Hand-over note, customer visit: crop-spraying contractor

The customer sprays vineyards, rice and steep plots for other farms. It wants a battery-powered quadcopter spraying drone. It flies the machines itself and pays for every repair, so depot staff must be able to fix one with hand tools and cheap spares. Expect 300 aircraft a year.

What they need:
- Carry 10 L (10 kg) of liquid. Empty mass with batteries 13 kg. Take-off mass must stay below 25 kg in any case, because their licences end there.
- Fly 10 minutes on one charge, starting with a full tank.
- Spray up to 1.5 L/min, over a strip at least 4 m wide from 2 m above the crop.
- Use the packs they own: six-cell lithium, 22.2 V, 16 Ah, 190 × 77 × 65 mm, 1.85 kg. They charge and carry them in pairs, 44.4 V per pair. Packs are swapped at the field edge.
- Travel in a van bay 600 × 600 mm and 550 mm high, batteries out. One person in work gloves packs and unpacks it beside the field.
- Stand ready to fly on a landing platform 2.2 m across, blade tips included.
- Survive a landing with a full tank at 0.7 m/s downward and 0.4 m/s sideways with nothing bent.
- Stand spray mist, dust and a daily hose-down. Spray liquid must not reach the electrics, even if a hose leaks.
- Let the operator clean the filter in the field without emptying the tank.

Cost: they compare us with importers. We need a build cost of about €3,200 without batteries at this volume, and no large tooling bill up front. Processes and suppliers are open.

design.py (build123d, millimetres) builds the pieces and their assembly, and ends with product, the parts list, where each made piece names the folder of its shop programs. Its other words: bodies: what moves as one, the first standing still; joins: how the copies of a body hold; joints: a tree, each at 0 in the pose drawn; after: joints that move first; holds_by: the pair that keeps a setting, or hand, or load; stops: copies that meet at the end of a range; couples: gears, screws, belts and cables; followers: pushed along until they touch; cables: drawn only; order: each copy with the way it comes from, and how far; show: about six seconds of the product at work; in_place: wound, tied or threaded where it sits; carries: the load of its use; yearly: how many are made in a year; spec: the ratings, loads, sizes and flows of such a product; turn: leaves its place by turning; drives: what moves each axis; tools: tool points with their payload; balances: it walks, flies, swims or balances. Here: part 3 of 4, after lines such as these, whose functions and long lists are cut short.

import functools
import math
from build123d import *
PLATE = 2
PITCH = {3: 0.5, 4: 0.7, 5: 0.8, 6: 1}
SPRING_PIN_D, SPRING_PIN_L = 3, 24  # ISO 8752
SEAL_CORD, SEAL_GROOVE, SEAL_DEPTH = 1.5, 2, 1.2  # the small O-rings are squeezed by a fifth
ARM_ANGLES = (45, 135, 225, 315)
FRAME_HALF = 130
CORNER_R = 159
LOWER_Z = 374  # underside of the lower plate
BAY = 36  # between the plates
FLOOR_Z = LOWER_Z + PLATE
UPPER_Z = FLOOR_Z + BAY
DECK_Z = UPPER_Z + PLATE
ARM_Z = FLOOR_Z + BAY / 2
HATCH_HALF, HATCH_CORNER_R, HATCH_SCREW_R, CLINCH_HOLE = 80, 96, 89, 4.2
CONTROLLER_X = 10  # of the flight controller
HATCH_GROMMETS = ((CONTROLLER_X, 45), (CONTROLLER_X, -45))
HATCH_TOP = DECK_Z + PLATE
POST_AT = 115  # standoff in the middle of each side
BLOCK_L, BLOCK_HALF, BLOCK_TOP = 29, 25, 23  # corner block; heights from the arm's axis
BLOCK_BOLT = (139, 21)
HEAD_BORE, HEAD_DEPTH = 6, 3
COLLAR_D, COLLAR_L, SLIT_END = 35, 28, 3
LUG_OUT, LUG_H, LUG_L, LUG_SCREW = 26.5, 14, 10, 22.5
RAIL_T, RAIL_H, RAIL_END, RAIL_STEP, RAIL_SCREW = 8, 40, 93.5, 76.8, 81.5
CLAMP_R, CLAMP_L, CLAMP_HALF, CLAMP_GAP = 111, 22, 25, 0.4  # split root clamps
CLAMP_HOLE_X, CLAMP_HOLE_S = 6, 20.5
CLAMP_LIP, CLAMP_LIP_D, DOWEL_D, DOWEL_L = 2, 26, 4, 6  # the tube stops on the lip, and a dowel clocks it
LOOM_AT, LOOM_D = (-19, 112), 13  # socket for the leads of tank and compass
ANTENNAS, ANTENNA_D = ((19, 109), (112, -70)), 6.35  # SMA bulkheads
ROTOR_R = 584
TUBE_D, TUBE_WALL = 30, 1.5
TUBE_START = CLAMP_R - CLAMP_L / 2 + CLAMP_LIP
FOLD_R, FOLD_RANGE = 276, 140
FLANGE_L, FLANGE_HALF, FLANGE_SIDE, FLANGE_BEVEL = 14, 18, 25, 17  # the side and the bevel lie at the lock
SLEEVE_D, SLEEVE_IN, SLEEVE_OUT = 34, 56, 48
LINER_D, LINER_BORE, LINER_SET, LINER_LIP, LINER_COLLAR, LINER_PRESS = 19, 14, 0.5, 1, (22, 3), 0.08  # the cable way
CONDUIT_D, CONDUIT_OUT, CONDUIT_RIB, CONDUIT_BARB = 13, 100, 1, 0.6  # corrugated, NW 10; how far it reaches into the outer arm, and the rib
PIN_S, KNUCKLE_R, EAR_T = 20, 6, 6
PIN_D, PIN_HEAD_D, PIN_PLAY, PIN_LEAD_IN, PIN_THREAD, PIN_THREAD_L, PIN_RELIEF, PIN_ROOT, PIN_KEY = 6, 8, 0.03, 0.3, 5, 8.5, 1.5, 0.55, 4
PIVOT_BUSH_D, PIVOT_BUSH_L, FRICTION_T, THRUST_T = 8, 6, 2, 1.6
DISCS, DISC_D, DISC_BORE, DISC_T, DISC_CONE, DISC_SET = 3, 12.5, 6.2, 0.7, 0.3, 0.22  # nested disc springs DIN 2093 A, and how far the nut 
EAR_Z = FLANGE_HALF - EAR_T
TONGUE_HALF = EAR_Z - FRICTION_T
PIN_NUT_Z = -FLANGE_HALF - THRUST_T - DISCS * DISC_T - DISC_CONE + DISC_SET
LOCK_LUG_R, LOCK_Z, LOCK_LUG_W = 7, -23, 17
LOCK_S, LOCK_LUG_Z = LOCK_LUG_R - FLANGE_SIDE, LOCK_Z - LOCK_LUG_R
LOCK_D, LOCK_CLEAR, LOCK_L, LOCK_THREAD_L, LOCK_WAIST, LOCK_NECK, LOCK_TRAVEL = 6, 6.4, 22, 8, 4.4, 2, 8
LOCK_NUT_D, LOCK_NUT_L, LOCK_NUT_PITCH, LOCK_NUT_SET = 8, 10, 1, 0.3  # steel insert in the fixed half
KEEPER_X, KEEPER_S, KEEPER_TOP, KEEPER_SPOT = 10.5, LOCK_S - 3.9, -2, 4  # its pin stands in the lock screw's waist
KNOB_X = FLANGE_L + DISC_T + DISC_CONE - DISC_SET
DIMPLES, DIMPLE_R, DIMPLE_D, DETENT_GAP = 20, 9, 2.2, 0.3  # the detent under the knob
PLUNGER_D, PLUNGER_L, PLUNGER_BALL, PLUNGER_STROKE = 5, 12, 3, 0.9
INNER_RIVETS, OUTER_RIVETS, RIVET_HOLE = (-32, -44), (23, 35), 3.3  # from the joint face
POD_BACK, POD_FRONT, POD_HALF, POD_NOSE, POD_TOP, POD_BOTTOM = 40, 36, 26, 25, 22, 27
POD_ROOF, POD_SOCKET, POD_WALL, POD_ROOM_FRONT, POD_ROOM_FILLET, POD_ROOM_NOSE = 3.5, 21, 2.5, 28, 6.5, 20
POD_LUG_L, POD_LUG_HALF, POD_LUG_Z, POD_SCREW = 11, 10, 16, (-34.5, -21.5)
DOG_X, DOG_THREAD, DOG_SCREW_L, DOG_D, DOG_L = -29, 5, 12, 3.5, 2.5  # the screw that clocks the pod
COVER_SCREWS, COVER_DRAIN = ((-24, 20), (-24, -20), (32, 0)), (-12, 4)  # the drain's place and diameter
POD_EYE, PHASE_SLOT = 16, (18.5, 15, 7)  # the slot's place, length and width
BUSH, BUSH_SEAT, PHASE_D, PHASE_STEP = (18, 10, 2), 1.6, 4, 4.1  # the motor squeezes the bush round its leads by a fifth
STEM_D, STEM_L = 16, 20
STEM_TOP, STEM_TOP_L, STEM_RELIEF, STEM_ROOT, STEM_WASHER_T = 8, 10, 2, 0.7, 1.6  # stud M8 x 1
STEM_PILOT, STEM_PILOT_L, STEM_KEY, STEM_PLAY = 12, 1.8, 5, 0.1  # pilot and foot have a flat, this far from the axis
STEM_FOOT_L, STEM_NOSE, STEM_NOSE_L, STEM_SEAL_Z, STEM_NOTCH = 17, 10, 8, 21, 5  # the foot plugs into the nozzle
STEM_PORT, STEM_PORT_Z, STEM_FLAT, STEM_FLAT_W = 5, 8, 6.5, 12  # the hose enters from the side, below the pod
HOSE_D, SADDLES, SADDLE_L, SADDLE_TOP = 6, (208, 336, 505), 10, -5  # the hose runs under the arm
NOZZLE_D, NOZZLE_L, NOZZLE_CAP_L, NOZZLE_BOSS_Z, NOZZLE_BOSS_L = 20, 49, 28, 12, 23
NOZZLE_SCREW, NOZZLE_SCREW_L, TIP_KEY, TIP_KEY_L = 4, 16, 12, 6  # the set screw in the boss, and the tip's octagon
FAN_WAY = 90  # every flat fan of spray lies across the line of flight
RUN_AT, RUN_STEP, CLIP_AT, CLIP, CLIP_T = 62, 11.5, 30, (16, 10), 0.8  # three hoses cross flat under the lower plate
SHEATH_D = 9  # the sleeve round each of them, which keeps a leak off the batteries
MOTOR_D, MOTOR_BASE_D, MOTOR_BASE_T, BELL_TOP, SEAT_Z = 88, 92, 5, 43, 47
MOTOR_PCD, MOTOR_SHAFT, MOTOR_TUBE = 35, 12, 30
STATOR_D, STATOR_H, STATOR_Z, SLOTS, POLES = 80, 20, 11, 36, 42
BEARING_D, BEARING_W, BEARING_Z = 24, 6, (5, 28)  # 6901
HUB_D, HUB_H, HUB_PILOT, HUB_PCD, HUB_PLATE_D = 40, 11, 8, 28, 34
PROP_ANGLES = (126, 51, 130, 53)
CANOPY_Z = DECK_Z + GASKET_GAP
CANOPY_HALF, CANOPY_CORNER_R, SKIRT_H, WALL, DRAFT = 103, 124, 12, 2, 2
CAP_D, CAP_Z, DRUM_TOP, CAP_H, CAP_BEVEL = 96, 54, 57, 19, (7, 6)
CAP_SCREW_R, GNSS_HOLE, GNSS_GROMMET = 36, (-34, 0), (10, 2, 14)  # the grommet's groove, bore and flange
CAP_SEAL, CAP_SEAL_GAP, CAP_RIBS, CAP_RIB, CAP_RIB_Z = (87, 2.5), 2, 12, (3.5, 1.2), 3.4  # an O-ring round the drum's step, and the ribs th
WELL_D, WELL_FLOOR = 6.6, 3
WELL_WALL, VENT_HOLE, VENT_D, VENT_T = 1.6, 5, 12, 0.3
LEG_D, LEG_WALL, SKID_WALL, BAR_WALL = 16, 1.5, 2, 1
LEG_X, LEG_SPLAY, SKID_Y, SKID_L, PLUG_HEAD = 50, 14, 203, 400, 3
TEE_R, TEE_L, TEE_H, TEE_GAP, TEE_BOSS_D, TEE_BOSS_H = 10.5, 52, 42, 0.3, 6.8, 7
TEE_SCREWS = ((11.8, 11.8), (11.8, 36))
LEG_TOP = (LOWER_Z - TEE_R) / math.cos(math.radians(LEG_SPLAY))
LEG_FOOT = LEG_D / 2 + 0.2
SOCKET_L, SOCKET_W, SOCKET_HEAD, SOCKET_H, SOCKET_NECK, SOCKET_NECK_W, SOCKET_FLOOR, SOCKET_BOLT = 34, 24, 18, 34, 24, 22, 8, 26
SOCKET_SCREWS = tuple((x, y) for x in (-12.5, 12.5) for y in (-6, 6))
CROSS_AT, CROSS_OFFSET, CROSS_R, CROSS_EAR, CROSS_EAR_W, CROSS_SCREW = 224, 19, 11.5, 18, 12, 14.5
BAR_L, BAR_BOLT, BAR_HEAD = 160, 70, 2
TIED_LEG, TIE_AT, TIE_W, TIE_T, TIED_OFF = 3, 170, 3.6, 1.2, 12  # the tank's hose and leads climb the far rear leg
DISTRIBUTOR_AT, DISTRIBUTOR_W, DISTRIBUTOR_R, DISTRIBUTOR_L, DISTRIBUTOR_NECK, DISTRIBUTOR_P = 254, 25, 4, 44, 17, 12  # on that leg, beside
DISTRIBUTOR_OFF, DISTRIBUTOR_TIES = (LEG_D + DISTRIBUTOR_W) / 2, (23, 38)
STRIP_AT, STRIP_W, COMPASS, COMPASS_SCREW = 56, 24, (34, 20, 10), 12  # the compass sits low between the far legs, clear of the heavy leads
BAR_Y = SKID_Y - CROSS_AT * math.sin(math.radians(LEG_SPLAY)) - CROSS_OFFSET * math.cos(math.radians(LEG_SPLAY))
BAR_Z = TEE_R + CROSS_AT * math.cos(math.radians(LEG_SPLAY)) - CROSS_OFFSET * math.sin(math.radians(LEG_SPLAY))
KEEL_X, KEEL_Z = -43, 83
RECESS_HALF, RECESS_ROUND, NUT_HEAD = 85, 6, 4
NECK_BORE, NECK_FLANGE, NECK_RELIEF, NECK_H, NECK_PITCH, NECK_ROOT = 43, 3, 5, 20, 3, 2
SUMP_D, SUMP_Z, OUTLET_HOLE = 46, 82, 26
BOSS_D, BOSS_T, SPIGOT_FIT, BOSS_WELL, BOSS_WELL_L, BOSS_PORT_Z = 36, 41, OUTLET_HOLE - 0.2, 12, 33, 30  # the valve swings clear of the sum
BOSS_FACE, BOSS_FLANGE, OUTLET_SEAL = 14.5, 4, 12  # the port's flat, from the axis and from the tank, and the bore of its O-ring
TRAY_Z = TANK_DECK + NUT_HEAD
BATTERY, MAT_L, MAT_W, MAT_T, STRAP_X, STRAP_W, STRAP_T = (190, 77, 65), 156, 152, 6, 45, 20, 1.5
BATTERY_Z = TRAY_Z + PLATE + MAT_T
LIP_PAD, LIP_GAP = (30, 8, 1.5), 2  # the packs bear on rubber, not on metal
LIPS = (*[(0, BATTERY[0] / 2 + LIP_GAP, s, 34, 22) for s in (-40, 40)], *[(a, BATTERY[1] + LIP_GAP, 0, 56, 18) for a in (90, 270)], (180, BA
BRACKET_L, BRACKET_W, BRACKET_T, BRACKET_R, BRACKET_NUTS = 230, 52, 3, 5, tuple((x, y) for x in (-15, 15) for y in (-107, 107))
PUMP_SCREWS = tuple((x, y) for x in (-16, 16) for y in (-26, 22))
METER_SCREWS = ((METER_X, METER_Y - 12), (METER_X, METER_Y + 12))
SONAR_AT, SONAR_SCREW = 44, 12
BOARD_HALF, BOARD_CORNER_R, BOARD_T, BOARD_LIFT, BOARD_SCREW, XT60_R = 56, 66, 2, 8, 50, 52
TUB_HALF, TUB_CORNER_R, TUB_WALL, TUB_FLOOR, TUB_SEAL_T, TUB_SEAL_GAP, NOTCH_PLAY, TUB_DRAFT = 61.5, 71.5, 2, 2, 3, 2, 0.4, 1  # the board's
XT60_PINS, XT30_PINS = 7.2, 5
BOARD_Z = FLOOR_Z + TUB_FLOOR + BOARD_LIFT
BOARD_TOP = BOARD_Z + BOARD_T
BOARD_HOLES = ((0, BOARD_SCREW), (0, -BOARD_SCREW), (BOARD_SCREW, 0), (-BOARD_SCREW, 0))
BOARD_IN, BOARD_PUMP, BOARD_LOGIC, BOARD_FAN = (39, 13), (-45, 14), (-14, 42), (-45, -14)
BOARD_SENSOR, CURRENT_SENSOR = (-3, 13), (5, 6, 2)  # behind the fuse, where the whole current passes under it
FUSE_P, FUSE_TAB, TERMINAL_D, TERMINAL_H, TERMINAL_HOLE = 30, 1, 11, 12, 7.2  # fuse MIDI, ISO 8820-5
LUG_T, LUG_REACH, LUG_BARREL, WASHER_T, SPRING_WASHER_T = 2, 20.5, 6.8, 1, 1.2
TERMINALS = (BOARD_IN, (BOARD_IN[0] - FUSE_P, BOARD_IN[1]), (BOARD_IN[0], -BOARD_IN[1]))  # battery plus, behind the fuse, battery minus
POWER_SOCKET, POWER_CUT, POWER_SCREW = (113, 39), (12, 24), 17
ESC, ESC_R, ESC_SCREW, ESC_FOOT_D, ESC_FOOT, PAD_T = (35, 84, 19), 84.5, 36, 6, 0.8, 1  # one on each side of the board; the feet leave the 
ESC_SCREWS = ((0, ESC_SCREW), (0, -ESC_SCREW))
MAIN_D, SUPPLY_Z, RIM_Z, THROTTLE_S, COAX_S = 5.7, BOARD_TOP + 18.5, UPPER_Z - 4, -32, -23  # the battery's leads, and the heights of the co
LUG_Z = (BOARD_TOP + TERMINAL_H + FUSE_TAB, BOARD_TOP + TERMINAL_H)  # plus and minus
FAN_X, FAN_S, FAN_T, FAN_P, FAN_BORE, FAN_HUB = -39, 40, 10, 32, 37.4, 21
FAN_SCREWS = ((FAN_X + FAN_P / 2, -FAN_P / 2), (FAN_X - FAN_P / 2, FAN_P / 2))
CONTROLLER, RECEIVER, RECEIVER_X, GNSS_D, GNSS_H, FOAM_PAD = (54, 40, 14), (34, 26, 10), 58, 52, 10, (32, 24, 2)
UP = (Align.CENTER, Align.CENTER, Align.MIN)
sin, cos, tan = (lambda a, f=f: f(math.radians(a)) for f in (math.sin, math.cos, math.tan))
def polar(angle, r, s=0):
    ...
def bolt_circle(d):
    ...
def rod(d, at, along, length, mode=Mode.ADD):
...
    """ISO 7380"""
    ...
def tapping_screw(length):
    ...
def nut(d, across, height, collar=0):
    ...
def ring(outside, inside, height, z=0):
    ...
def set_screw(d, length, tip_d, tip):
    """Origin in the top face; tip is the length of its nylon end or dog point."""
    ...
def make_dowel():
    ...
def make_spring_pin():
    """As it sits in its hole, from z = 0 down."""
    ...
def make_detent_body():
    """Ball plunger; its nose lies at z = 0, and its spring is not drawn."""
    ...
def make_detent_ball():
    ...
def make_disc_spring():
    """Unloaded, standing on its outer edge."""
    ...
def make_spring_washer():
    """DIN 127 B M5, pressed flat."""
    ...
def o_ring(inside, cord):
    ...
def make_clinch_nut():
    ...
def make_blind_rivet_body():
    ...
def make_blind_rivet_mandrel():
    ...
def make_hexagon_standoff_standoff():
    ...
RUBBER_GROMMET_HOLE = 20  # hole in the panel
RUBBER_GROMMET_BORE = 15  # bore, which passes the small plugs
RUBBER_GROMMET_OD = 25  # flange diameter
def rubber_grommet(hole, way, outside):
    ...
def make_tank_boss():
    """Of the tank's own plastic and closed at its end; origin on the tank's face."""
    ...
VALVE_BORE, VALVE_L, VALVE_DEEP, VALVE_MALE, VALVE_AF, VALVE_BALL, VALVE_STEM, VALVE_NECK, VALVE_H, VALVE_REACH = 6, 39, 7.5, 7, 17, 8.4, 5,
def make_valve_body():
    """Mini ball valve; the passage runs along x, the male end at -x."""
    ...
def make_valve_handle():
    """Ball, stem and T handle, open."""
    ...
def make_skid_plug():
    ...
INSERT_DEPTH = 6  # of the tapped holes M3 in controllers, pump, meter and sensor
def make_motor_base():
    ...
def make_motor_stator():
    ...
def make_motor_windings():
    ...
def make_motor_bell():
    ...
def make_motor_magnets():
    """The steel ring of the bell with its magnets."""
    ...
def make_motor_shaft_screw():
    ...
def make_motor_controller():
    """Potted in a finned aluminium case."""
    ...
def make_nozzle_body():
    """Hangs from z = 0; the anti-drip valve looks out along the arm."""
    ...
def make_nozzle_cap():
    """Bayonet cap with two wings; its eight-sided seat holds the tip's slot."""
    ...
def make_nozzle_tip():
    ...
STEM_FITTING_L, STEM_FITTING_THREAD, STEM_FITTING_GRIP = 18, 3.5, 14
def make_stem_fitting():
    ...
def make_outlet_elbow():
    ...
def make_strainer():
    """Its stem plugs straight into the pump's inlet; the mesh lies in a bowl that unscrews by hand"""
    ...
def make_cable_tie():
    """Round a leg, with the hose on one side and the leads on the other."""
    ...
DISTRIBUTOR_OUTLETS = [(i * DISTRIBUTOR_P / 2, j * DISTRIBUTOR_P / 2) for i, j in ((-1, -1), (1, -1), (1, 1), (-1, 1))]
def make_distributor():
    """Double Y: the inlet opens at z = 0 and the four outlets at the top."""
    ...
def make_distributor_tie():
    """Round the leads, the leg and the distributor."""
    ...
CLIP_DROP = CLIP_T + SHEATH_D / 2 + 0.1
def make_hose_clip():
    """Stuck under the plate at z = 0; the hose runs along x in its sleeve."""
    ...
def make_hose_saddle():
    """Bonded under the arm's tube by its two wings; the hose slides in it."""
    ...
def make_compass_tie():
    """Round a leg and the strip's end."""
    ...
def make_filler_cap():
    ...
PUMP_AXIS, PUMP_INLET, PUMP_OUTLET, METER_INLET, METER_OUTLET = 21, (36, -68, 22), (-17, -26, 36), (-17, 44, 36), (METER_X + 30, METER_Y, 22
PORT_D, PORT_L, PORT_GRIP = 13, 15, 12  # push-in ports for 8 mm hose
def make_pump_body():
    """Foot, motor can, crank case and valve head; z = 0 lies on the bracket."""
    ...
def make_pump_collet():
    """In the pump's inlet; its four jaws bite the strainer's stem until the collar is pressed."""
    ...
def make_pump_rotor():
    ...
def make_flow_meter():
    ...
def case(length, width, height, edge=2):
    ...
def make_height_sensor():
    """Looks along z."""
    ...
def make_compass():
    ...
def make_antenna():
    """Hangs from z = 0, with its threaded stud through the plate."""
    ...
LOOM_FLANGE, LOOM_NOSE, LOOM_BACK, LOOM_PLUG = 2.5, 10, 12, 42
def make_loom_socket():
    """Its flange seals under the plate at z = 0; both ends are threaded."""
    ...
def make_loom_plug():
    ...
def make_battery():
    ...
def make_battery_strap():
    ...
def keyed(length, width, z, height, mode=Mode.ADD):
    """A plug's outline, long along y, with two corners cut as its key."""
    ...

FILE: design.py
def socket(length, width, height, nose):
    with BuildPart() as piece:
        keyed(length, width, 0, height)
        keyed(length - 2, width - 2, height, nose)
    return piece.part


def plug(length, width, height, nose):
    with BuildPart() as piece:
        keyed(length, width, 0, height)
        keyed(length - 2 - PLUG_GRIP, width - 2 - PLUG_GRIP, 0, nose, Mode.SUBTRACT)
    return piece.part


XT60, XT30, XH = (15.6, 8.2, 8, 7), (10.2, 5.2, 6, 5), (10, 5.8, 3, 4)  # length, width, body, nose
PLUG_H, PLUG_GRIP = {XT60: 15, XT30: 10, XH: 7}, 0.04
POWER_FLANGE, POWER_TOP, POWER_FACE, POWER_NOSE, POWER_PLUG = 4, 8, 6, 11, 25


def make_power_socket():
    """Origin on the lower plate; the nose points down through it."""
    with BuildPart() as piece:
        with BuildSketch():
            SlotOverall(2 * POWER_SCREW + 10, 16, rotation=90)
        extrude(amount=POWER_FLANGE)
        with BuildSketch(Plane.XY.offset(-POWER_FACE)):
            RectangleRounded(*POWER_CUT, 2)
        extrude(amount=POWER_FACE + POWER_TOP)
        keyed(POWER_CUT[1] - 2, POWER_CUT[0] - 2, -POWER_FACE - POWER_NOSE, POWER_NOSE)
        for y in (-POWER_SCREW, POWER_SCREW):
            bore(3, (0, y, 0), (0, 0, 1), POWER_FLANGE)
    return piece.part


def make_board_terminal():
    r, spigot = TERMINAL_D / 2, TERMINAL_HOLE / 2 - 0.1
    return turned((2.5, -BOARD_T), (spigot, -BOARD_T), (spigot, 0), (r, 0), (r, TERMINAL_H), (2.5, TERMINAL_H))


def make_main_fuse():
    """Origin under the first tab's hole; the second lies at -x."""
    with BuildPart() as fuse:
        with BuildSketch():
            with Locations((-FUSE_P / 2, 0)):
                RectangleRounded(FUSE_P + 11, 12, 2)
            with Locations((0, 0), (-FUSE_P, 0)):
                Circle(5.3 / 2, mode=Mode.SUBTRACT)
        extrude(amount=FUSE_TAB)
        with Locations((-FUSE_P / 2, 0, FUSE_TAB / 2)):
            Box(16, 12, 8)
    return fuse.part


def make_cable_lug():
    with BuildPart() as lug:
        with BuildSketch():
            with Locations((3, 0)):
                SlotOverall(17, 11)
            Circle(5.3 / 2, mode=Mode.SUBTRACT)
        extrude(amount=LUG_T)
        rod(LUG_BARREL, (LUG_REACH, 0, LUG_BARREL / 2 + 0.05), (-1, 0, 0), 13)
        bore(4.8, (LUG_REACH, 0, LUG_BARREL / 2), (-1, 0, 0), 9)
    return lug.part


def make_fan_frame():
    with BuildPart() as frame:
        with BuildSketch():
            RectangleRounded(FAN_S, FAN_S, 3.4)
            Circle(FAN_BORE / 2, mode=Mode.SUBTRACT)
            with GridLocations(FAN_P, FAN_P, 2, 2):
                Circle(1.75, mode=Mode.SUBTRACT)
        extrude(amount=FAN_T)
        Cylinder(FAN_HUB / 2, 2, align=UP)
        with PolarLocations((FAN_BORE + FAN_HUB) / 4, 3):
            Box((FAN_BORE - FAN_HUB) / 2 + 2, 3.8, 2, align=UP)
    return frame.part


def make_fan_rotor():
    with BuildPart() as rotor:
        rod(FAN_HUB, (0, 0, 2.4), (0, 0, 1), FAN_T - 2.9)
        with Locations((0, 0, 6)):
            with PolarLocations(13.6, 7):
                Box(8, 8.5, 0.7, rotation=(40, 0, 0))
    return rotor.part


# ------------------------------------------------------------------ places
def arm(k, r=0, s=0, z=ARM_Z):
    return Rot(0, 0, ARM_ANGLES[k]) * Pos(r, s, z)


def leg(k, up=0, inward=0):
    """On leg k, z up the leg and y toward the tank; legs 0 and 1 stand at -y."""
    return Rot(0, 0, 180 * (k // 2)) * Pos(LEG_X * (k % 2 * 2 - 1), -SKID_Y, TEE_R) * Rot(-LEG_SPLAY, 0, 0) * Pos(0, inward, up)


def side_of(k, s, r, z):
    """On side k of the frame: side 0 lies at -y."""
    return Rot(0, 0, 90 * k) * Pos(s, -r, z)


def hinge(k, z):
    return arm(k, FOLD_R, PIN_S, ARM_Z + z)


def pod(k, x=0, y=0, z=0):
    return arm(k, ROTOR_R + x, y, ARM_Z + z)


def motor(k, z=0):
    return pod(k, z=POD_TOP + z)


def rotor(k, z=0):
    return motor(k, z) * Rot(0, 0, PROP_ANGLES[k] - ARM_ANGLES[k])


def point(place, *local):
    return list((place * Pos(*local)).position) if local else list(place.position)


def way(place, *local):
    return list(Vector(point(place, *local)) - place.position)


FOUR, SIDES, FLIP = range(4), (-1, 1), Rot(180, 0, 0)
TO_X, TO_Y = Rot(0, 90, 0), Rot(-90, 0, 0)  # turn a piece's z onto x or y
TUBE_ON = Location(Plane((0, 0, 0), x_dir=(0, 1, 0), z_dir=(1, 0, 0)))  # a tube along the arm, with its rivet hole on top
BRACKET = SLOPE.location * Pos(0, 0, NUT_HEAD)
PUMP = BRACKET * Pos(0, 0, BRACKET_T)
SONAR = BRACKET * TAB.location * Pos(SONAR_AT, 0, 0)
DISTRIBUTOR = leg(TIED_LEG, DISTRIBUTOR_AT) * Pos(DISTRIBUTOR_OFF, 0, 0)
CLIP_PLACES = [Rot(0, 0, a) * Pos(j * CLIP_AT, s, LOWER_Z) for a, s in ((0, RUN_AT), (90, RUN_AT), (ARM_ANGLES[3], 0)) for j in SIDES]
VALVE = Location(Plane((KEEL_X, BOSS_FACE - VALVE_MALE + VALVE_L / 2, SUMP_Z - BOSS_PORT_Z), x_dir=(0, 1, 0), z_dir=(-1, 0, 0)))
ELBOW = VALVE * Pos(VALVE_L / 2, 0, 0) * TO_X * Rot(0, 0, 190)  # it looks aft and a little up
STRAINER = PUMP * Pos(PUMP_INLET) * TO_X * Rot(0, 0, -90)
STRIP = leg(TIED_LEG, STRIP_AT, LEG_D / 2) * Pos(-LEG_X, 0, 0) * TO_Y
ESC_PLACES = [Rot(0, 0, a - 45) * Pos(ESC_R, 0, FLOOR_Z) for a in ARM_ANGLES]
LIP_PADS = [Rot(0, 0, a) * Pos(face, middle + s, TRAY_Z + height - LIP_PAD[1] / 2) * Rot(0, 0, 180) * Plane.YZ.location
            for a, face, middle, width, height in LIPS for s in ((-BATTERY[1] / 2, BATTERY[1] / 2) if width > BATTERY[1] else (0,))]
COVER_Z = -POD_BOTTOM - PLATE
NOZZLE_Z = COVER_Z - STEM_L
POWER_PLACES = [Pos(POWER_SOCKET[0], j * POWER_SOCKET[1], FLOOR_Z) for j in SIDES]
TERMINAL_TOP = BOARD_TOP + TERMINAL_H
LUG_PLACES = [Pos(*at, z) for at, z in zip(TERMINALS[::2], LUG_Z)]
SPRING_PLACES = [Pos(*at, TERMINAL_TOP + under) for at, under in zip(TERMINALS, (FUSE_TAB + LUG_T, FUSE_TAB + WASHER_T, LUG_T))]
LOCK_PLACES = [arm(k, FOLD_R + KNOB_X, LOCK_S, ARM_Z + LOCK_Z) * TUBE_ON for k in FOUR]
DETENT_PLACES = [place * Pos(DIMPLE_R, 0, -DETENT_GAP) for place in LOCK_PLACES]
BALL_Z = DETENT_GAP + (DIMPLE_D - PLUNGER_BALL * math.sqrt(2)) / 2  # it rests in a dimple
BALL_IN = PLUNGER_STROKE - PLUNGER_BALL / 2 - BALL_Z
STEM_PORTS = [pod(k, -STEM_FLAT, 0, COVER_Z - STEM_PORT_Z) * TO_X * FLIP for k in FOUR]
VENT_PLACES = [Rot(0, 0, a) * Pos(r, s, CANOPY_Z + floor - WELL_WALL - VENT_T) for a, r, s, _, _, floor in AIR_WELLS]
RIVET_PLACES = [arm(k, FOLD_R + x, 0, ARM_Z + SLEEVE_D / 2) for k in FOUR for x in INNER_RIVETS + OUTER_RIVETS]
ELECTRONICS = [Pos(CONTROLLER_X, 0, HATCH_TOP), Pos(RECEIVER_X, 0, HATCH_TOP), Pos(0, 0, CANOPY_Z + DRUM_TOP)]

if __name__ == "__main__":
    once = functools.cache(lambda make, *sizes: make(*sizes))
    m3, m4, b3, b4, b5 = ((lambda length, make=make, d=d: once(make, d, length)) for make, d in ((cap_screw, 3), (cap_screw, 4), (button_screw, 3), (button_screw, 4), (button_screw, 5)))
    lock_nut = nut(3, 5.5, 2.4, 1.6)
    assembly = Compound(children=[
        Pos(0, 0, LOWER_Z) * make_lower_plate(),  # Lower plate-1
        Pos(0, 0, UPPER_Z) * make_upper_plate(),  # Upper plate-1
        *[arm(k, CORNER_R) * once(make_corner_block) for k in FOUR],  # Corner block
        *[side_of(k, 0, FRAME_HALF, FLOOR_Z) * once(make_side_rail) for k in FOUR],  # Side rail
        *[arm(k, CLAMP_R) * turn * once(make_root_clamp) for k in FOUR for turn in (FLIP, Pos())],  # Root clamp
        *[arm(k, CLAMP_R, 0, UPPER_Z - DOWEL_L) * once(make_dowel) for k in FOUR],  # Root dowel
        *[arm(k, BLOCK_BOLT[0], j * BLOCK_BOLT[1], ARM_Z + BLOCK_TOP - HEAD_DEPTH) * m3(45) for k in FOUR for j in SIDES],  # Corner bolt
        *[arm(k, BLOCK_BOLT[0], j * BLOCK_BOLT[1], LOWER_Z) * FLIP * lock_nut for k in FOUR for j in SIDES],  # Corner nut
        *[arm(k, WING_SCREW[0], j * WING_SCREW[1], ARM_Z + BLOCK_TOP - HEAD_DEPTH) * m3(10) for k in FOUR for j in SIDES],  # Wing screw
        *[arm(k, CORNER_R + COLLAR_L - LUG_L / 2, -LUG_SCREW, ARM_Z + LUG_H / 2) * m3(14) for k in FOUR],  # Collar screw

        *[side_of(k, s, FRAME_HALF - RAIL_T / 2, LOWER_Z) * FLIP * b3(8) for k in FOUR for s in (-RAIL_SCREW, 0, RAIL_SCREW)],  # Rail screw
        *[arm(k, CLAMP_R - CLAMP_HOLE_X, j * CLAMP_HOLE_S, DECK_Z) * m3(45) for k in FOUR for j in SIDES],  # Root bolt
        *[arm(k, CLAMP_R - CLAMP_HOLE_X, j * CLAMP_HOLE_S, LOWER_Z) * FLIP * lock_nut for k in FOUR for j in SIDES],  # Root nut
        *[side_of(k, 0, POST_AT, FLOOR_Z) * once(ring, 6, 3, BAY) for k in FOUR],  # Plate post
        *[side_of(k, 0, POST_AT, z) * turn * b3(8) for z, turn in ((LOWER_Z, FLIP), (DECK_Z, Pos())) for k in FOUR],  # Post screw
        *[Pos(x, y, HATCH_TOP) * once(rubber_grommet, RUBBER_GROMMET_HOLE, RUBBER_GROMMET_BORE, RUBBER_GROMMET_OD) for x, y in HATCH_GROMMETS],  # Grommet
        *[Pos(x, y, UPPER_Z) * FLIP * once(make_clinch_nut) for x, y in bolt_circle(2 * HATCH_SCREW_R)],  # Hatch nut
        Pos(0, 0, DECK_Z) * make_hatch(),  # Hatch-1
        *[Pos(x, y, HATCH_TOP) * b3(6) for x, y in bolt_circle(2 * HATCH_SCREW_R)],  # Hatch screw

        Pos(0, 0, DECK_Z) * make_canopy_gasket(),  # Canopy gasket-1
        Pos(0, 0, CANOPY_Z) * make_canopy(),  # Canopy-1
        *[place * once(turned, (0, 0), (VENT_D / 2, 0), (VENT_D / 2, VENT_T), (0, VENT_T)) for place in VENT_PLACES],  # Vent membrane
        Pos(0, 0, CANOPY_Z + CAP_Z) * make_cap(),  # Cap-1
        Pos(0, 0, CANOPY_Z + CAP_Z + CAP_SEAL[1] / 2) * o_ring(*CAP_SEAL),  # Cap seal-1
        Pos(*GNSS_HOLE, CANOPY_Z + DRUM_TOP) * rubber_grommet(*GNSS_GROMMET),  # Roof grommet-1
        *[Pos(x, y, CANOPY_Z + WELL_FLOOR) * m3(12) for x, y in CANOPY_SCREWS],  # Canopy screw
        *[Pos(x, y, CANOPY_Z + DRUM_TOP - WALL) * FLIP * once(tapping_screw, 9.5) for x, y in CAP_SCREWS],  # Cap screw

        Pos(0, 0, BOARD_Z) * make_power_board(),  # Power board-1
        Pos(0, 0, FLOOR_Z) * make_board_housing(),  # Board housing-1
        Pos(0, 0, UPPER_Z - TUB_SEAL_T) * make_housing_gasket(),  # Housing gasket-1
        *[Pos(x, y, FLOOR_Z + TUB_FLOOR) * once(make_hexagon_standoff_standoff) for x, y in BOARD_HOLES],  # Board standoff
        *[Pos(x, y, LOWER_Z) * FLIP * b3(8) for x, y in BOARD_HOLES],  # Standoff screw
        *[Pos(x, y, BOARD_TOP) * b3(5) for x, y in BOARD_HOLES],  # Board screw
        *[Pos(x, y, BOARD_TOP) * once(make_board_terminal) for x, y in TERMINALS],  # Board terminal
        Pos(*TERMINALS[0], TERMINAL_TOP) * make_main_fuse(),  # Main fuse-1
        *[place * once(make_cable_lug) for place in LUG_PLACES],  # Cable lug
        Pos(*TERMINALS[1], TERMINAL_TOP + FUSE_TAB) * ring(10, 5.3, WASHER_T),  # Fuse washer-1
        *[place * once(make_spring_washer) for place in SPRING_PLACES],  # Terminal washer
        *[place * Pos(0, 0, SPRING_WASHER_T) * b5(12) for place in SPRING_PLACES],  # Terminal screw
        *[arm(k, XT60_R, 0, BOARD_TOP) * once(socket, *XT60) for k in FOUR],  # Motor socket
        *[arm(k, XT60_R, 0, BOARD_TOP + XT60[2]) * once(plug, *XT60[:2], PLUG_H[XT60], XT60[3]) for k in FOUR],  # Motor plug
        Pos(*BOARD_PUMP, BOARD_TOP) * socket(*XT30),  # Pump socket-1
        Pos(*BOARD_PUMP, BOARD_TOP + XT30[2]) * plug(*XT30[:2], PLUG_H[XT30], XT30[3]),  # Pump plug-1
        *[Pos(*at, BOARD_TOP) * once(socket, *XH) for at in (BOARD_LOGIC, BOARD_FAN)],  # Signal socket
        *[Pos(*at, BOARD_TOP + XH[2]) * once(plug, *XH[:2], PLUG_H[XH], XH[3]) for at in (BOARD_LOGIC, BOARD_FAN)],  # Signal plug
        Pos(*BOARD_SENSOR, BOARD_TOP) * case(*CURRENT_SENSOR, 0.3),  # Current sensor-1
        *[place * once(make_power_socket) for place in POWER_PLACES],  # Battery socket
        *[place * Pos(0, y, -PLATE) * FLIP * b3(6) for place in POWER_PLACES for y in (-POWER_SCREW, POWER_SCREW)],  # Socket screw
        *[place * Pos(0, 0, -POWER_FACE) * Rot(0, 180, 0) * once(plug, *POWER_CUT[::-1], POWER_PLUG, POWER_NOSE) for place in POWER_PLACES],  # Battery plug
        *[place * once(make_thermal_pad) for place in ESC_PLACES],  # Thermal pad
        *[place * once(make_motor_controller) for place in ESC_PLACES],  # Motor controller
        *[place * Pos(x, y, -PLATE) * FLIP * b3(6) for place in ESC_PLACES for x, y in ESC_SCREWS],  # Controller screw
        Pos(*LOOM_AT, LOWER_Z) * make_loom_socket(),  # Loom socket-1
        Pos(*LOOM_AT, FLOOR_Z) * nut(LOOM_D, 16, 4),  # Loom nut-1
        Pos(*LOOM_AT, LOWER_Z - LOOM_FLANGE) * make_loom_plug(),  # Loom plug-1
        *[Pos(x, y, LOWER_Z) * once(make_antenna) for x, y in ANTENNAS],  # Antenna
        *[Pos(x, y, FLOOR_Z) * once(nut, ANTENNA_D, 8, 2) for x, y in ANTENNAS],  # Antenna nut
        *[place * once(make_foam_pad) for place in ELECTRONICS],  # Foam pad
        ELECTRONICS[0] * Pos(0, 0, FOAM_PAD[2]) * case(*CONTROLLER),  # Flight controller-1
        ELECTRONICS[1] * Pos(0, 0, FOAM_PAD[2]) * case(*RECEIVER),  # Receiver-1
        ELECTRONICS[2] * Pos(0, 0, FOAM_PAD[2]) * turned((0, 0), (GNSS_D / 2, 0), (GNSS_D / 2, GNSS_H - 3), (GNSS_D / 2 - 4, GNSS_H), (0, GNSS_H)),  # Satellite receiver-1
        Pos(FAN_X, 0, HATCH_TOP) * make_fan_frame(),  # Fan frame-1
        Pos(FAN_X, 0, HATCH_TOP) * make_fan_rotor(),  # Fan rotor-1
        *[Pos(x, y, HATCH_TOP + FAN_T) * b3(16) for x, y in FAN_SCREWS],  # Fan screw
        *[Pos(x, y, DECK_Z) * FLIP * lock_nut for x, y in FAN_SCREWS],  # Fan nut

        *[arm(k, TUBE_START) * TUBE_ON * once(make_inner_tube) for k in FOUR],  # Inner tube
        *[arm(k, FOLD_R) * once(make_fixed_fold) for k in FOUR],  # Fixed fold
        *[arm(k, FOLD_R) * once(make_moving_fold) for k in FOUR],  # Moving fold
        *[arm(k, FOLD_R) * TO_X * FLIP * once(make_conduit_bush) for k in FOUR],  # Conduit bush
        *[arm(k, FOLD_R) * TO_X * once(make_cable_liner) for k in FOUR],  # Cable liner
        *[hinge(k, j * (TONGUE_HALF - 0.5) - (j > 0) * PIVOT_BUSH_L) * once(ring, PIVOT_BUSH_D, PIN_D, PIVOT_BUSH_L) for k in FOUR for j in SIDES],  # Hinge bush
        *[hinge(k, 0) * once(make_hinge_pin) for k in FOUR],  # Hinge pin
        *[hinge(k, -EAR_Z) * once(ring, 2 * KNUCKLE_R, 6.2, FRICTION_T) for k in FOUR],  # Hinge washer
        *[hinge(k, z) * once(ring, 12, 6.4, THRUST_T) for k in FOUR for z in (TONGUE_HALF, -FLANGE_HALF - THRUST_T)],  # Thrust washer
        *[hinge(k, -FLANGE_HALF - THRUST_T - i * DISC_T) * FLIP * once(make_disc_spring) for k in FOUR for i in range(DISCS)],  # Disc spring
        *[hinge(k, PIN_NUT_Z) * FLIP * once(nut, PIN_THREAD, 8, 4.7, 1.5) for k in FOUR],  # Hinge nut
        *[place * once(make_lock_screw) for place in LOCK_PLACES],  # Lock screw
        *[arm(k, FOLD_R - LOCK_NUT_SET, LOCK_S, ARM_Z + LOCK_Z) * TUBE_ON * FLIP * once(ring, LOCK_NUT_D, LOCK_D, LOCK_NUT_L) for k in FOUR],  # Lock insert
        *[arm(k, FOLD_R + FLANGE_L, LOCK_S, ARM_Z + LOCK_Z) * TUBE_ON * once(make_disc_spring) for k in FOUR],  # Lock spring
        *[arm(k, FOLD_R + KEEPER_X, KEEPER_S, ARM_Z + KEEPER_TOP) * once(make_spring_pin) for k in FOUR],  # Keeper pin
        *[place * once(make_detent_body) for place in DETENT_PLACES],  # Detent body
        *[place * Pos(0, 0, BALL_Z) * once(make_detent_ball) for place in DETENT_PLACES],  # Detent ball
        *[place * once(make_blind_rivet_body) for place in RIVET_PLACES],  # Sleeve rivet
        *[place * once(make_blind_rivet_mandrel) for place in RIVET_PLACES],  # Rivet mandrel
        *[arm(k, FOLD_R + FLANGE_L) * TUBE_ON * once(make_outer_tube) for k in FOUR],  # Outer tube
        *[pod(k) * once(make_motor_pod) for k in FOUR],  # Motor pod
        *[pod(k, POD_SCREW[0], -POD_LUG_HALF, POD_SCREW[1]) * TO_Y * FLIP * m4(20) for k in FOUR],  # Pod screw
        *[pod(k, DOG_X, DOG_L - TUBE_D / 2 - DOG_SCREW_L) * TO_Y * FLIP * once(set_screw, DOG_THREAD, DOG_SCREW_L, DOG_D, DOG_L) for k in FOUR],  # Dog screw
        *[pod(k, z=COVER_Z) * once(make_pod_cover) for k in FOUR],  # Pod cover
        *[pod(k, x, y, COVER_Z) * FLIP * b3(8) for k in FOUR for x, y in COVER_SCREWS],  # Cover screw
        *[pod(k, PHASE_SLOT[0], 0, POD_TOP - BUSH_SEAT) * Rot(0, 0, 90) * once(make_lead_bush) for k in FOUR],  # Lead bush
        *[pod(k, z=COVER_Z) * once(make_nozzle_stem) for k in FOUR],  # Nozzle stem
        *[pod(k, z=-POD_BOTTOM) * once(ring, 16, 8.4, STEM_WASHER_T) for k in FOUR],  # Stem washer
        *[pod(k, z=STEM_WASHER_T - POD_BOTTOM) * once(nut, STEM_TOP, 13, 4) for k in FOUR],  # Stem nut
        *[place * once(make_stem_fitting) for place in STEM_PORTS],  # Stem fitting
        *[arm(k, r) * TUBE_ON * once(make_hose_saddle) for k in FOUR for r in SADDLES],  # Hose saddle
        *[pod(k, z=NOZZLE_Z - STEM_SEAL_Z) * once(o_ring, 7.5, SEAL_CORD) for k in FOUR],  # Nozzle seal
        *[pod(k, -STEM_KEY - NOZZLE_SCREW_L, 0, NOZZLE_Z - NOZZLE_BOSS_Z) * TO_X * FLIP * once(set_screw, NOZZLE_SCREW, NOZZLE_SCREW_L, 2.5, 0) for k in FOUR],  # Nozzle screw
        *[pod(k, z=NOZZLE_Z) * once(make_nozzle_body) for k in FOUR],  # Nozzle body
        *[pod(k, z=NOZZLE_Z - NOZZLE_L) * once(make_nozzle_cap) for k in FOUR],  # Nozzle cap
        *[pod(k, z=NOZZLE_Z - NOZZLE_L - 16) * Rot(0, 0, FAN_WAY - ARM_ANGLES[k]) * once(make_nozzle_tip) for k in FOUR],  # Nozzle tip

        *[motor(k) * once(make_motor_base) for k in FOUR],  # Motor base
        *[motor(k) * once(make_motor_stator) for k in FOUR],  # Motor stator
        *[motor(k) * once(make_motor_windings) for k in FOUR],  # Motor windings
        *[motor(k, z) * once(ring, BEARING_D, 16, BEARING_W) for k in FOUR for z in BEARING_Z],  # Motor bearing outer ring
        *[motor(k, z) * once(ring, 15.8, MOTOR_SHAFT, BEARING_W) for k in FOUR for z in BEARING_Z],  # Motor bearing inner ring
        *[rotor(k) * once(make_motor_bell) for k in FOUR],  # Motor bell
        *[rotor(k) * once(make_motor_magnets) for k in FOUR],  # Motor magnets
        *[rotor(k, BEARING_Z[0]) * FLIP * once(make_motor_shaft_screw) for k in FOUR],  # Motor shaft screw
        *[motor(k, -POD_ROOF) * Pos(x, y) * FLIP * m4(10) for k in FOUR for x, y in bolt_circle(MOTOR_PCD)],  # Motor screw
        *[rotor(k, SEAT_Z) * make_propeller_ccw() for k in (0, 2)],  # Propeller CCW
        *[rotor(k, SEAT_Z) * once(make_propeller_cw) for k in (1, 3)],  # Propeller CW
        *[rotor(k, SEAT_Z + HUB_H) * once(make_propeller_plate) for k in FOUR],  # Propeller plate
        *[rotor(k, SEAT_Z + HUB_H + PLATE) * Pos(x, y) * m3(20) for k in FOUR for x, y in bolt_circle(HUB_PCD)],  # Propeller screw

        *[leg(k, LEG_TOP) * once(make_leg_socket) for k in FOUR],  # Leg socket
        *[leg(k, LEG_TOP) * Rot(LEG_SPLAY, 0, 0) * Pos(x, y, PLATE) * b3(8) for k in FOUR for x, y in SOCKET_SCREWS],  # Leg socket screw
        *[leg(k, LEG_FOOT) * once(make_leg) for k in FOUR],  # Leg
        *[leg(k, LEG_TOP - SOCKET_BOLT) * TO_X * Pos(0, 0, SOCKET_NECK / 2) * b3(30) for k in FOUR],  # Leg bolt
        *[leg(k, LEG_TOP - SOCKET_BOLT) * TO_X * FLIP * Pos(0, 0, SOCKET_NECK / 2) * lock_nut for k in FOUR],  # Leg nut
        *[leg(k, LEG_TOP - SOCKET_BOLT, LEG_D / 2 + 4) * TO_Y * once(set_screw, 3, 4, 1.5, 0) for k in FOUR],  # Leg set screw
        *[leg(k, CROSS_AT) * once(make_cross_clamp) for k in FOUR],  # Cross clamp
        *[leg(k, CROSS_AT, -CROSS_SCREW) * TO_X * Pos(0, 0, CROSS_EAR_W / 2) * m3(12) for k in FOUR],  # Cross clamp screw
        *[leg(k, CROSS_AT) * TO_X * Pos(0, 0, SPRING_PIN_L / 2) * once(make_spring_pin) for k in FOUR],  # Cross clamp pin
        *[leg(k, CROSS_AT - LEG_D / 2 - 4, CROSS_OFFSET) * FLIP * once(set_screw, 3, 4, 1.5, 0) for k in FOUR],  # Bar set screw
        *[Pos(-BAR_L / 2, j * BAR_Y, BAR_Z) * TUBE_ON * once(make_tank_bar) for j in SIDES],  # Tank bar
        *[Pos(0, j * BAR_Y, BAR_Z) * Rot(0, 0, turn) * Pos(BAR_L / 2, 0, 0) * TUBE_ON * once(make_bar_plug) for j in SIDES for turn in (180, 0)],  # Bar plug
        *[Pos(PLUG_HEAD - SKID_L / 2, j * SKID_Y, TEE_R) * TO_X * once(make_skid) for j in SIDES],  # Skid
        *[Pos(i * (SKID_L / 2 - PLUG_HEAD), j * SKID_Y, TEE_R) * Rot(0, i * 90, 0) * once(make_skid_plug) for j in SIDES for i in SIDES],  # Skid plug
        *[leg(k) * Rot(0, 0, turn) * once(make_skid_tee) for k in FOUR for turn in (0, 180)],  # Skid tee
        *[leg(k) * Rot(0, 0, turn) * Pos(x, TEE_BOSS_H, z) * TO_Y * once(tapping_screw, 13) for k in FOUR for turn in (0, 180) for x, z in TEE_SCREWS],  # Tee screw

        Pos() * make_tank(),  # Tank-1
        *[seat.location * once(make_tank_boss) for seat in NUT_SEATS],  # Tank boss
        *[seat.location * Pos(0, 0, NUT_HEAD + LEG_D) * b4(25) for seat in NUT_SEATS[4:8]],  # Tank bolt
        *[seat.location * Pos(0, 0, NUT_HEAD + sheet) * b4(10) for seats, sheet in ((NUT_SEATS[:4], PLATE), (NUT_SEATS[8:], BRACKET_T)) for seat in seats],  # Tank screw
        NECK.location * make_filler_neck(),  # Filler neck-1
        NECK.location * Pos(0, 0, NECK_H) * make_filler_cap(),  # Filler cap-1
        Pos(KEEL_X, 0, SUMP_Z) * make_outlet_boss(),  # Outlet boss-1
        Pos(KEEL_X, BOSS_FACE - SEAL_DEPTH / 2, SUMP_Z - BOSS_PORT_Z) * TO_Y * o_ring(OUTLET_SEAL, SEAL_CORD),  # Outlet seal-1
        VALVE * make_valve_body(),  # Valve body-1
        VALVE * make_valve_handle(),  # Valve handle-1
        STRAINER * make_strainer(),  # Strainer-1
        ELBOW * make_outlet_elbow(),  # Outlet elbow-1
        Pos(0, 0, TRAY_Z) * make_battery_tray(),  # Battery tray-1
        Pos(0, 0, TRAY_Z + PLATE) * make_battery_mat(),  # Battery mat-1
        *[place * once(make_lip_pad) for place in LIP_PADS],  # Lip pad
        *[Pos(0, j * BATTERY[1] / 2, BATTERY_Z) * once(make_battery) for j in SIDES],  # Battery
        *[Pos(i * STRAP_X, 0, TRAY_Z) * once(make_battery_strap) for i in SIDES],  # Battery strap
        BRACKET * make_pump_bracket(),  # Pump bracket-1
        PUMP * make_pump_body(),  # Pump body-1
        PUMP * make_pump_rotor(),  # Pump rotor-1
        STRAINER * make_pump_collet(),  # Pump collet-1
        PUMP * make_flow_meter(),  # Flow meter-1
        SONAR * FLIP * make_height_sensor(),  # Height sensor-1
        *[BRACKET * Pos(x, y) * FLIP * b3(8) for x, y in PUMP_SCREWS + METER_SCREWS],  # Pump screw
        *[SONAR * Pos(0, y, BRACKET_T) * b3(8) for y in (-SONAR_SCREW, SONAR_SCREW)],  # Sensor screw
        DISTRIBUTOR * make_distributor(),  # Distributor-1
        *[leg(TIED_LEG, DISTRIBUTOR_AT + up) * once(make_distributor_tie) for up in DISTRIBUTOR_TIES],  # Distributor tie
        *[place * once(make_hose_clip) for place in CLIP_PLACES],  # Hose clip
        leg(TIED_LEG, TIE_AT) * make_cable_tie(),  # Cable tie-1
        STRIP * make_compass_strip(),  # Compass strip-1
        STRIP * Pos(0, 0, PLATE) * make_compass(),  # Compass-1
        *[STRIP * Pos(x, 0) * FLIP * b3(6) for x in (-COMPASS_SCREW, COMPASS_SCREW)],  # Compass screw
        *[leg(k, STRIP_AT) * once(make_compass_tie) for k in (TIED_LEG - 1, TIED_LEG)],  # Compass tie
    ])


# ------------------------------------------------------------------ product
def copies(name, k, per=1):
    """The copies of a piece that belong to arm, leg or side k."""
    return [f"{name}-{k * per + i + 1}" for i in range(per)]


def one(name, k):
    return f"{name}-{k + 1}"


def thread(d, start, end, pitch=None, male=False):
    return {"male": male, "d": d, "pitch": pitch or PITCH[d], "from": list(start), "to": list(end)}


def inserts(places):
    return [thread(3, (x, y, 0), (x, y, INSERT_DEPTH)) for x, y in places]


def made(name, material, finish, **more):
    return {name: {"folder": name.lower().replace(" ", "_"), "material": material, "finish": finish, **more}}


def bought(name, what, material, finish, grams, **more):
    return {name: {"bought": what, "material": material, "finish": finish, "grams": grams, **more}}


def standard(what, *names, finish="blackened steel"):
    return {name: {"bought": what, "material": "stainless steel 304", "finish": finish} for name in names}


def put(names, direction, travel, **more):
    return {"put": [names] if isinstance(names, str) else list(names), "from": list(direction), "travel": travel, **more}


def group(name, first, *steps):
    return {"group": name, "steps": [{"put": [first] if isinstance(first, str) else first}, *steps]}


def bends(d, *points, body="frame"):
    """A run through the given corners, each rounded to a little over three diameters."""
    points = [Vector(p) for p in points]
    ways = [(b - a).normalized() for a, b in zip(points, points[1:])]
    run = [(body, points[0], ways[0])]
    for corner, before, after in zip(points[1:], ways, ways[1:]):
        half = math.radians(before.get_angle(after)) / 2
        reach = 3.1 * d * math.tan(half)
        if reach < 1:
            run.append((body, corner, (before + after).normalized()))
        else:
            middle = corner + (after - before).normalized() * (3.1 * d * (1 / math.cos(half) - 1))
            run += [(body, corner - before * reach, before), (body, middle, (before + after).normalized()), (body, corner + after * reach, after)]
    return [*run, (body, points[-1], ways[-1])]


def beside(run, side, across, over):
    """One lead of a bundle, which keeps its place beside the run through every bend."""
    side, last, lead = Vector(side), run[0][2], []
    for body, at, along in run:
        side, last = side - (along + last) * (side.dot(along) / (1 + along.dot(last))), along
        lead.append((body, at + side * across + along.cross(side) * over, along))
    return lead


def cable(d, finish, run):
    return {"d": d, "finish": finish, "through": [[body, [round(v, 2) for v in at], [round(v, 3) for v in along]] for body, at, along in run]}


LANE, COIL_R, COIL_TURNS, COIL_EASE, COIL_FROM, COIL_TO = 2.5, 10.5, 3, 0.1, FOLD_R + CONDUIT_OUT + 2, ROTOR_R - POD_BACK


def on_arm(k, *rows):
    """Points from (r, s, height over the arm's axis)."""
    return [arm(k, r, s, ARM_Z + z).position for r, s, z in rows]

def phase_lead(k, finish, lane, y):
    """From the controller through the tubes to the stator. The conduit carries it over the fold; beyond the conduit's end it lies in a loose coil, with 74 of slack for the 49 that the fold takes."""
    def coil(u):
        turn = sum(sign * max(u - start, 0) ** 2 for sign, start in ((1, 0), (-1, COIL_EASE), (-1, 1 - COIL_EASE), (1, 1))) / (2 * COIL_EASE * (1 - COIL_EASE))
        return on_arm(k, (COIL_FROM + (COIL_TO - COIL_FROM) * u, *polar(lane + 360 * COIL_TURNS * turn, COIL_R - (COIL_R - LANE) * cos(180 * u) ** 6)))[0]
    (s, z), body, steps, motor_r = polar(lane, LANE), f"arm {k + 1}", 6 * COIL_TURNS, ROTOR_R + PHASE_SLOT[0]
    start = point(ESC_PLACES[k], -12 - s, ESC[1] / 2, 13 + z)
    return cable(PHASE_D, finish, bends(PHASE_D, start, *on_arm(k, (TUBE_START + 0.5 - s * tan(22.5), s, z), (FOLD_R - LINER_SET, s, z)))
                 + bends(PHASE_D, *on_arm(k, (FOLD_R + LINER_SET, s, z), (COIL_FROM, s, z)), body=body)
                 + [(body, coil(i / steps), (coil(i / steps + 0.001) - coil(i / steps - 0.001)).normalized()) for i in range(1, steps)]
                 + bends(PHASE_D, *on_arm(k, (COIL_TO, s, z), (COIL_TO + POD_SOCKET, s, z), (motor_r, y, z), (motor_r, y, POD_TOP + STATOR_Z)), body=body))


def conduit(k):
    """Corrugated PA12, fast in the fixed half and sliding in the moving one. Too stiff to kink or buckle, it curves round the hinge at 20 radius and pushes itself back as the arm is spread."""
    return cable(CONDUIT_D, BLACK_HOSE, bends(CONDUIT_D, *on_arm(k, (FOLD_R - FLANGE_L, 0, 0), (FOLD_R - LINER_SET, 0, 0)))
                 + bends(CONDUIT_D, *on_arm(k, (FOLD_R + LINER_SET, 0, 0), (FOLD_R + CONDUIT_OUT, 0, 0)), body=f"arm {k + 1}"))


ALU, STRONG_ALU, BLACK, NYLON = "aluminium 6061-T6", "aluminium 7075-T6", "black anodised", "PA6-GF30"
MOTOR = "brushless outrunner motor 8020, 120 KV, 50.4 V 60 A, 36 slots, 42 poles, two ball bearings 6901"
NOZZLE = "spray nozzle with 12 mm plug-in socket, diaphragm anti-drip valve, bayonet cap and ceramic flat fan tip 110-01, indexed in steps of 45 degrees"
PUMP_UNIT = "diaphragm pump with brushless motor 48 V 60 W, 3 L/min, 4 bar, with driver, bypass, FKM valves and push-in ports for 8 mm tube"
FAN = "axial fan with brushless motor, 40 x 40 x 10, 12 V 0.9 W, 11 m3/h"
RIVET = "blind rivet 3.2 x 8, dome, aluminium, grip 3.5 to 5"
PROPELLER_UNIT = "carbon propeller 30 x 10.5 inch, {}, marked with its hand, balanced to G6.3, solid hub, for 200 N and 5000 rpm"
VALVE_UNIT = "mini ball valve G1/8, male to female, T handle, 15 bar"
DETENT = "ball plunger M5 x 12, slot, stainless, 6 to 12 N"
DISC_SPRING = "disc spring DIN 2093 A, 12.5 x 6.2 x 0.7, stainless, 600 N"
SPRING_PIN = "slotted spring pin ISO 8752 3 x 24, heavy duty, stainless"
ABOVE, BELOW = (0, 0, 1), (0, 0, -1)
MOTOR_FIXED = lambda k: [one(n, k) for n in ("Motor base", "Motor stator", "Motor windings")] + copies("Motor bearing outer ring", k, 2)
MOTOR_TURNING = lambda k: [one(n, k) for n in ("Motor bell", "Motor magnets", "Motor shaft screw")] + copies("Motor bearing inner ring", k, 2)
PROPELLER = lambda k: one(("Propeller CCW", "Propeller CW")[k % 2], k // 2)
NOZZLE_SET = lambda k: [one(n, k) for n in ("Nozzle body", "Nozzle cap", "Nozzle tip")]
RIVET_SET = lambda i: [one("Sleeve rivet", i), one("Rivet mandrel", i)]
every = lambda name, count, first=1: [f"{name}-{i}" for i in range(first, first + count)]
ON_BOARD = [*every("Motor socket", 4), "Pump socket-1", *every("Signal socket", 2), *every("Board terminal", 3), "Current sensor-1"]


def arm_steps(k):
    """Nothing lies behind the rivets when they are set: the conduit and its leads are drawn in after them."""
    out, across = way(arm(k), 1, 0, 0), way(arm(k), 0, -1, 0)
    inward, n = [-v for v in out], k + 1
    rivets = [put(RIVET_SET(4 * k + i), ABOVE, 12) for i in range(4)]
    return [
        group(f"cover {n}", one("Pod cover", k), put(one("Nozzle stem", k), BELOW, 25), put(one("Stem washer", k), ABOVE, 15), put(one("Stem nut", k), ABOVE, 20), put(one("Stem fitting", k), inward, 30),
              put(one("Nozzle seal", k), BELOW, 10), put(NOZZLE_SET(k), BELOW, 30), put(one("Nozzle screw", k), inward, 25)),
        group(f"pod {n}", one("Motor pod", k), put(one("Lead bush", k), ABOVE, 10), put(MOTOR_FIXED(k) + MOTOR_TURNING(k), ABOVE, 10), put(copies("Motor screw", k, 4), BELOW, 60)),
        group(f"outer arm {n}", one("Moving fold", k), put(one("Hinge bush", 2 * k), BELOW, 16), put(one("Hinge bush", 2 * k + 1), ABOVE, 16), put(one("Cable liner", k), out, 55),
              put([one("Detent body", k), one("Detent ball", k)], inward, 20), put(one("Outer tube", k), out, 45), *rivets[2:]),
        group(f"arm {n}", one("Fixed fold", k), put(one("Lock insert", k), out, 15), put(one("Conduit bush", k), inward, 60), put(one("Inner tube", k), inward, 55), *rivets[:2],
              put(one("Hinge washer", k), out, 15), put(f"@outer arm {n}", out, 20), put(one("Thrust washer", 2 * k), [-v for v in across], 15), put(one("Hinge pin", k), ABOVE, 50),
              put(one("Thrust washer", 2 * k + 1), BELOW, 15), *[put(c, BELOW, 15) for c in copies("Disc spring", k, DISCS)], put(one("Hinge nut", k), BELOW, 12),
              put(one("Lock spring", k), out, 15), put(one("Lock screw", k), out, 30), put(one("Keeper pin", k), ABOVE, 35),
              put(f"@pod {n}", out, 30), put(one("Dog screw", k), across, 20), put(one("Pod screw", k), across, 40), put(f"@cover {n}", BELOW, 25), put(copies("Cover screw", k, 3), BELOW, 12)),
        put(f"@arm {n}", out, 95), group(f"root clamp {n}", one("Root clamp", 2 * k + 1), put(one("Root dowel", k), ABOVE, 10)), put(f"@root clamp {n}", ABOVE, 30), put(one("Collar screw", k), ABOVE, 30)]


def leg_steps(k):
    down, along = way(leg(k), 0, 0, -1), way(leg(k), 1, 0, 0)
    return [put(one("Leg", k), down, 170), put(one("Leg bolt", k), along, 33), put(one("Leg nut", k), [-v for v in along], 10), put(one("Leg set screw", k), way(leg(k), 0, 1, 0), 8),
            put(one("Cross clamp pin", k), along, 28), put(one("Cross clamp screw", k), along, 15)]


def bar_group(j):
    return group(f"bar {j + 1}", one("Tank bar", j), *[step for k in (2 * j, 2 * j + 1) for step in (
        put(one("Cross clamp", k), way(leg(k), k % 2 * 2 - 1, 0, 0), 45), put(one("Bar set screw", k), way(leg(k), 0, 0, -1), 8), put(one("Bar plug", k), (k % 2 * 2 - 1, 0, 0), 20))])


def skid_steps(j):
    inward = way(leg(2 * j), 0, 1, 0)
    outward, legs = [-v for v in inward], (2 * j, 2 * j + 1)
    return [group(f"skid {j + 1}", one("Skid", j), put(one("Skid plug", 2 * j), (-1, 0, 0), 15), put(one("Skid plug", 2 * j + 1), (1, 0, 0), 15)),
            put([one("Skid tee", 2 * k) for k in legs], inward, 15), put(f"@skid {j + 1}", outward, 20), put([one("Skid tee", 2 * k + 1) for k in legs], outward, 15),
            put([c for k in legs for c in copies("Tee screw", 2 * k, 2)], inward, 16), put([c for k in legs for c in copies("Tee screw", 2 * k + 1, 2)], outward, 16)]


BLACK_LEAD, RED_LEAD, GREY_LEAD, HOSE, BLACK_HOSE = "black rubber", "red rubber", "grey rubber", "white plastic", "black plastic"
CONTROLLER_Z = HATCH_TOP + FOAM_PAD[2] + CONTROLLER[2] / 2
LOOM = ((-1.5, -1.5), (-1.5, 1.5), (1.5, -1.5), (1.5, 1.5))  # pump supply, pump speed, flow meter and height sensor in their bundle
LOOP_S, LOOP_Z = 4, -33.5  # the hose hangs under the hinge's nut in a loop, which bends to 40 radius when the arm is folded


def through_hatch(side, across, out, low, high):
    """Up through the grommet on one side, off its middle by across and out."""
    return [(CONTROLLER_X + across, side * (HATCH_GROMMETS[0][1] + out), z) for z in (low, high)]


def into_controller(side, across, out, low, high):
    return [*through_hatch(side, across, out, low, high), (CONTROLLER_X + across, side * CONTROLLER[1] / 2, high)]


def hose_start(k):
    """From the distributor to the root of arm k. Arm 2 lies above the distributor; the other hoses come up between its nuts and cross under the plate."""
    z, out = LOWER_Z - CLIP_DROP - ARM_Z, CORNER_R + 20
    rise = [point(DISTRIBUTOR, *DISTRIBUTOR_OUTLETS[k], DISTRIBUTOR_L + up) for up in (1 - PORT_GRIP, 14)]
    if k == 1:
        return [*rise, *on_arm(k, (out - 20, 0, z - 4), (out, 0, z))]
    s, corner = (-RUN_STEP, None, RUN_STEP, 0)[k], RUN_AT * math.sqrt(2)
    across = [*on_arm(1, (corner - RUN_STEP, s, z)), *on_arm(k, (corner, 0, z))] if s else []
    return [*rise, *on_arm(1, (CLAMP_R + 12, s, z)), *across, *on_arm(k, (out - 40, 0, z), (out, 0, z))]  # the sleeve ends at the last point but one


def arm_cables(k):
    a, pin, esc = ARM_ANGLES[k] - 45, XT60_PINS / 2, lambda r, s, z: (*polar(ARM_ANGLES[k] - 45, r, s), z)
    supply = [cable(PHASE_D, colour, bends(PHASE_D, esc(ESC_R - 2 + j * pin, -ESC[1] / 2, FLOOR_Z + 16), esc(ESC_R - 2 + j * pin, -53.5 - j * 2.4, FLOOR_Z + 19),
                                           *[(*polar(a - 45, r, -j * pin), z) for r, z in ((88 + j * 2.4, SUPPLY_Z - 4), (TUB_CORNER_R, SUPPLY_Z), (XT60_R + XT60[1] / 2, SUPPLY_Z))]))
              for j, colour in ((1, BLACK_LEAD), (-1, RED_LEAD))]
    throttle = cable(2, GREY_LEAD, bends(2, esc(74, THROTTLE_S, FLOOR_Z + ESC_FOOT + ESC[2]), esc(74, THROTTLE_S, RIM_Z), esc(56, THROTTLE_S, RIM_Z), *[esc(44, -22, RIM_Z)] * (k % 2 == 0),
                                         *into_controller((-1, 1, 1, -1)[k], (4, 4, -4, -4)[k], -3, RIM_Z, CONTROLLER_Z + 4)))
    under, port, (first, second, third) = -(TUBE_D + HOSE_D) / 2 - 0.1, COVER_Z - STEM_PORT_Z, SADDLES
    hose = cable(HOSE_D, BLACK_HOSE, bends(HOSE_D if k == 1 else SHEATH_D, *hose_start(k), *on_arm(k, (first - 8, 0, under), (first + 10, 0, under), (FOLD_R - 26, LOOP_S, LOOP_Z), (FOLD_R - FLANGE_L, LOOP_S, LOOP_Z)))
                 + bends(HOSE_D, *on_arm(k, (FOLD_R + FLANGE_L, LOOP_S, LOOP_Z), (FOLD_R + 22, LOOP_S, LOOP_Z), (second - 10, 0, under), (third + 11, 0, under), (third + 36, 0, port),
                                         (ROTOR_R - STEM_FLAT - STEM_FITTING_L + STEM_FITTING_GRIP - 1, 0, port)), body=f"arm {k + 1}"))
    phases = [phase_lead(k, colour, lane, y) for colour, lane, y in ((BLACK_LEAD, 210, -PHASE_STEP), ("yellow rubber", 90, 0), ("blue rubber", 330, PHASE_STEP))]
    sheath = [] if k == 1 else [cable(SHEATH_D, HOSE, bends(SHEATH_D, *hose_start(k)[:-1])[1:])]  # open at both ends, beside the batteries
    return [*supply, throttle, hose, *sheath, conduit(k), *phases]


def battery_cables():
    (x, y), d, pin = POWER_SOCKET, MAIN_D, 5.5
    low, top, loop = FLOOR_Z - POWER_FACE - POWER_PLUG, FLOOR_Z + POWER_TOP, FLOOR_Z + POWER_TOP + 19
    leads = [cable(d, colour, bends(d, (BATTERY[0] / 2, j * y + s, low - 40), (x, j * y + s, low - 40), (x, j * y + s, low))) for j in SIDES for s, colour in ((-pin, BLACK_LEAD), (pin, RED_LEAD))]
    mains = [cable(d, colour, bends(d, (x, j * (y + pin), top), (x, j * (y + pin), loop + 2), *[point(lug, LUG_REACH + out, 0, LUG_BARREL / 2) for out in (12, -8)]))
             for j, lug, colour in zip((1, -1), LUG_PLACES, (RED_LEAD, BLACK_LEAD))]
    return [*leads, *mains, cable(d, BLACK_LEAD, bends(d, (x, pin - y, top), (x, pin - y, loop), (x - 9, 0, loop), (x, y - pin, loop), (x, y - pin, top)))]
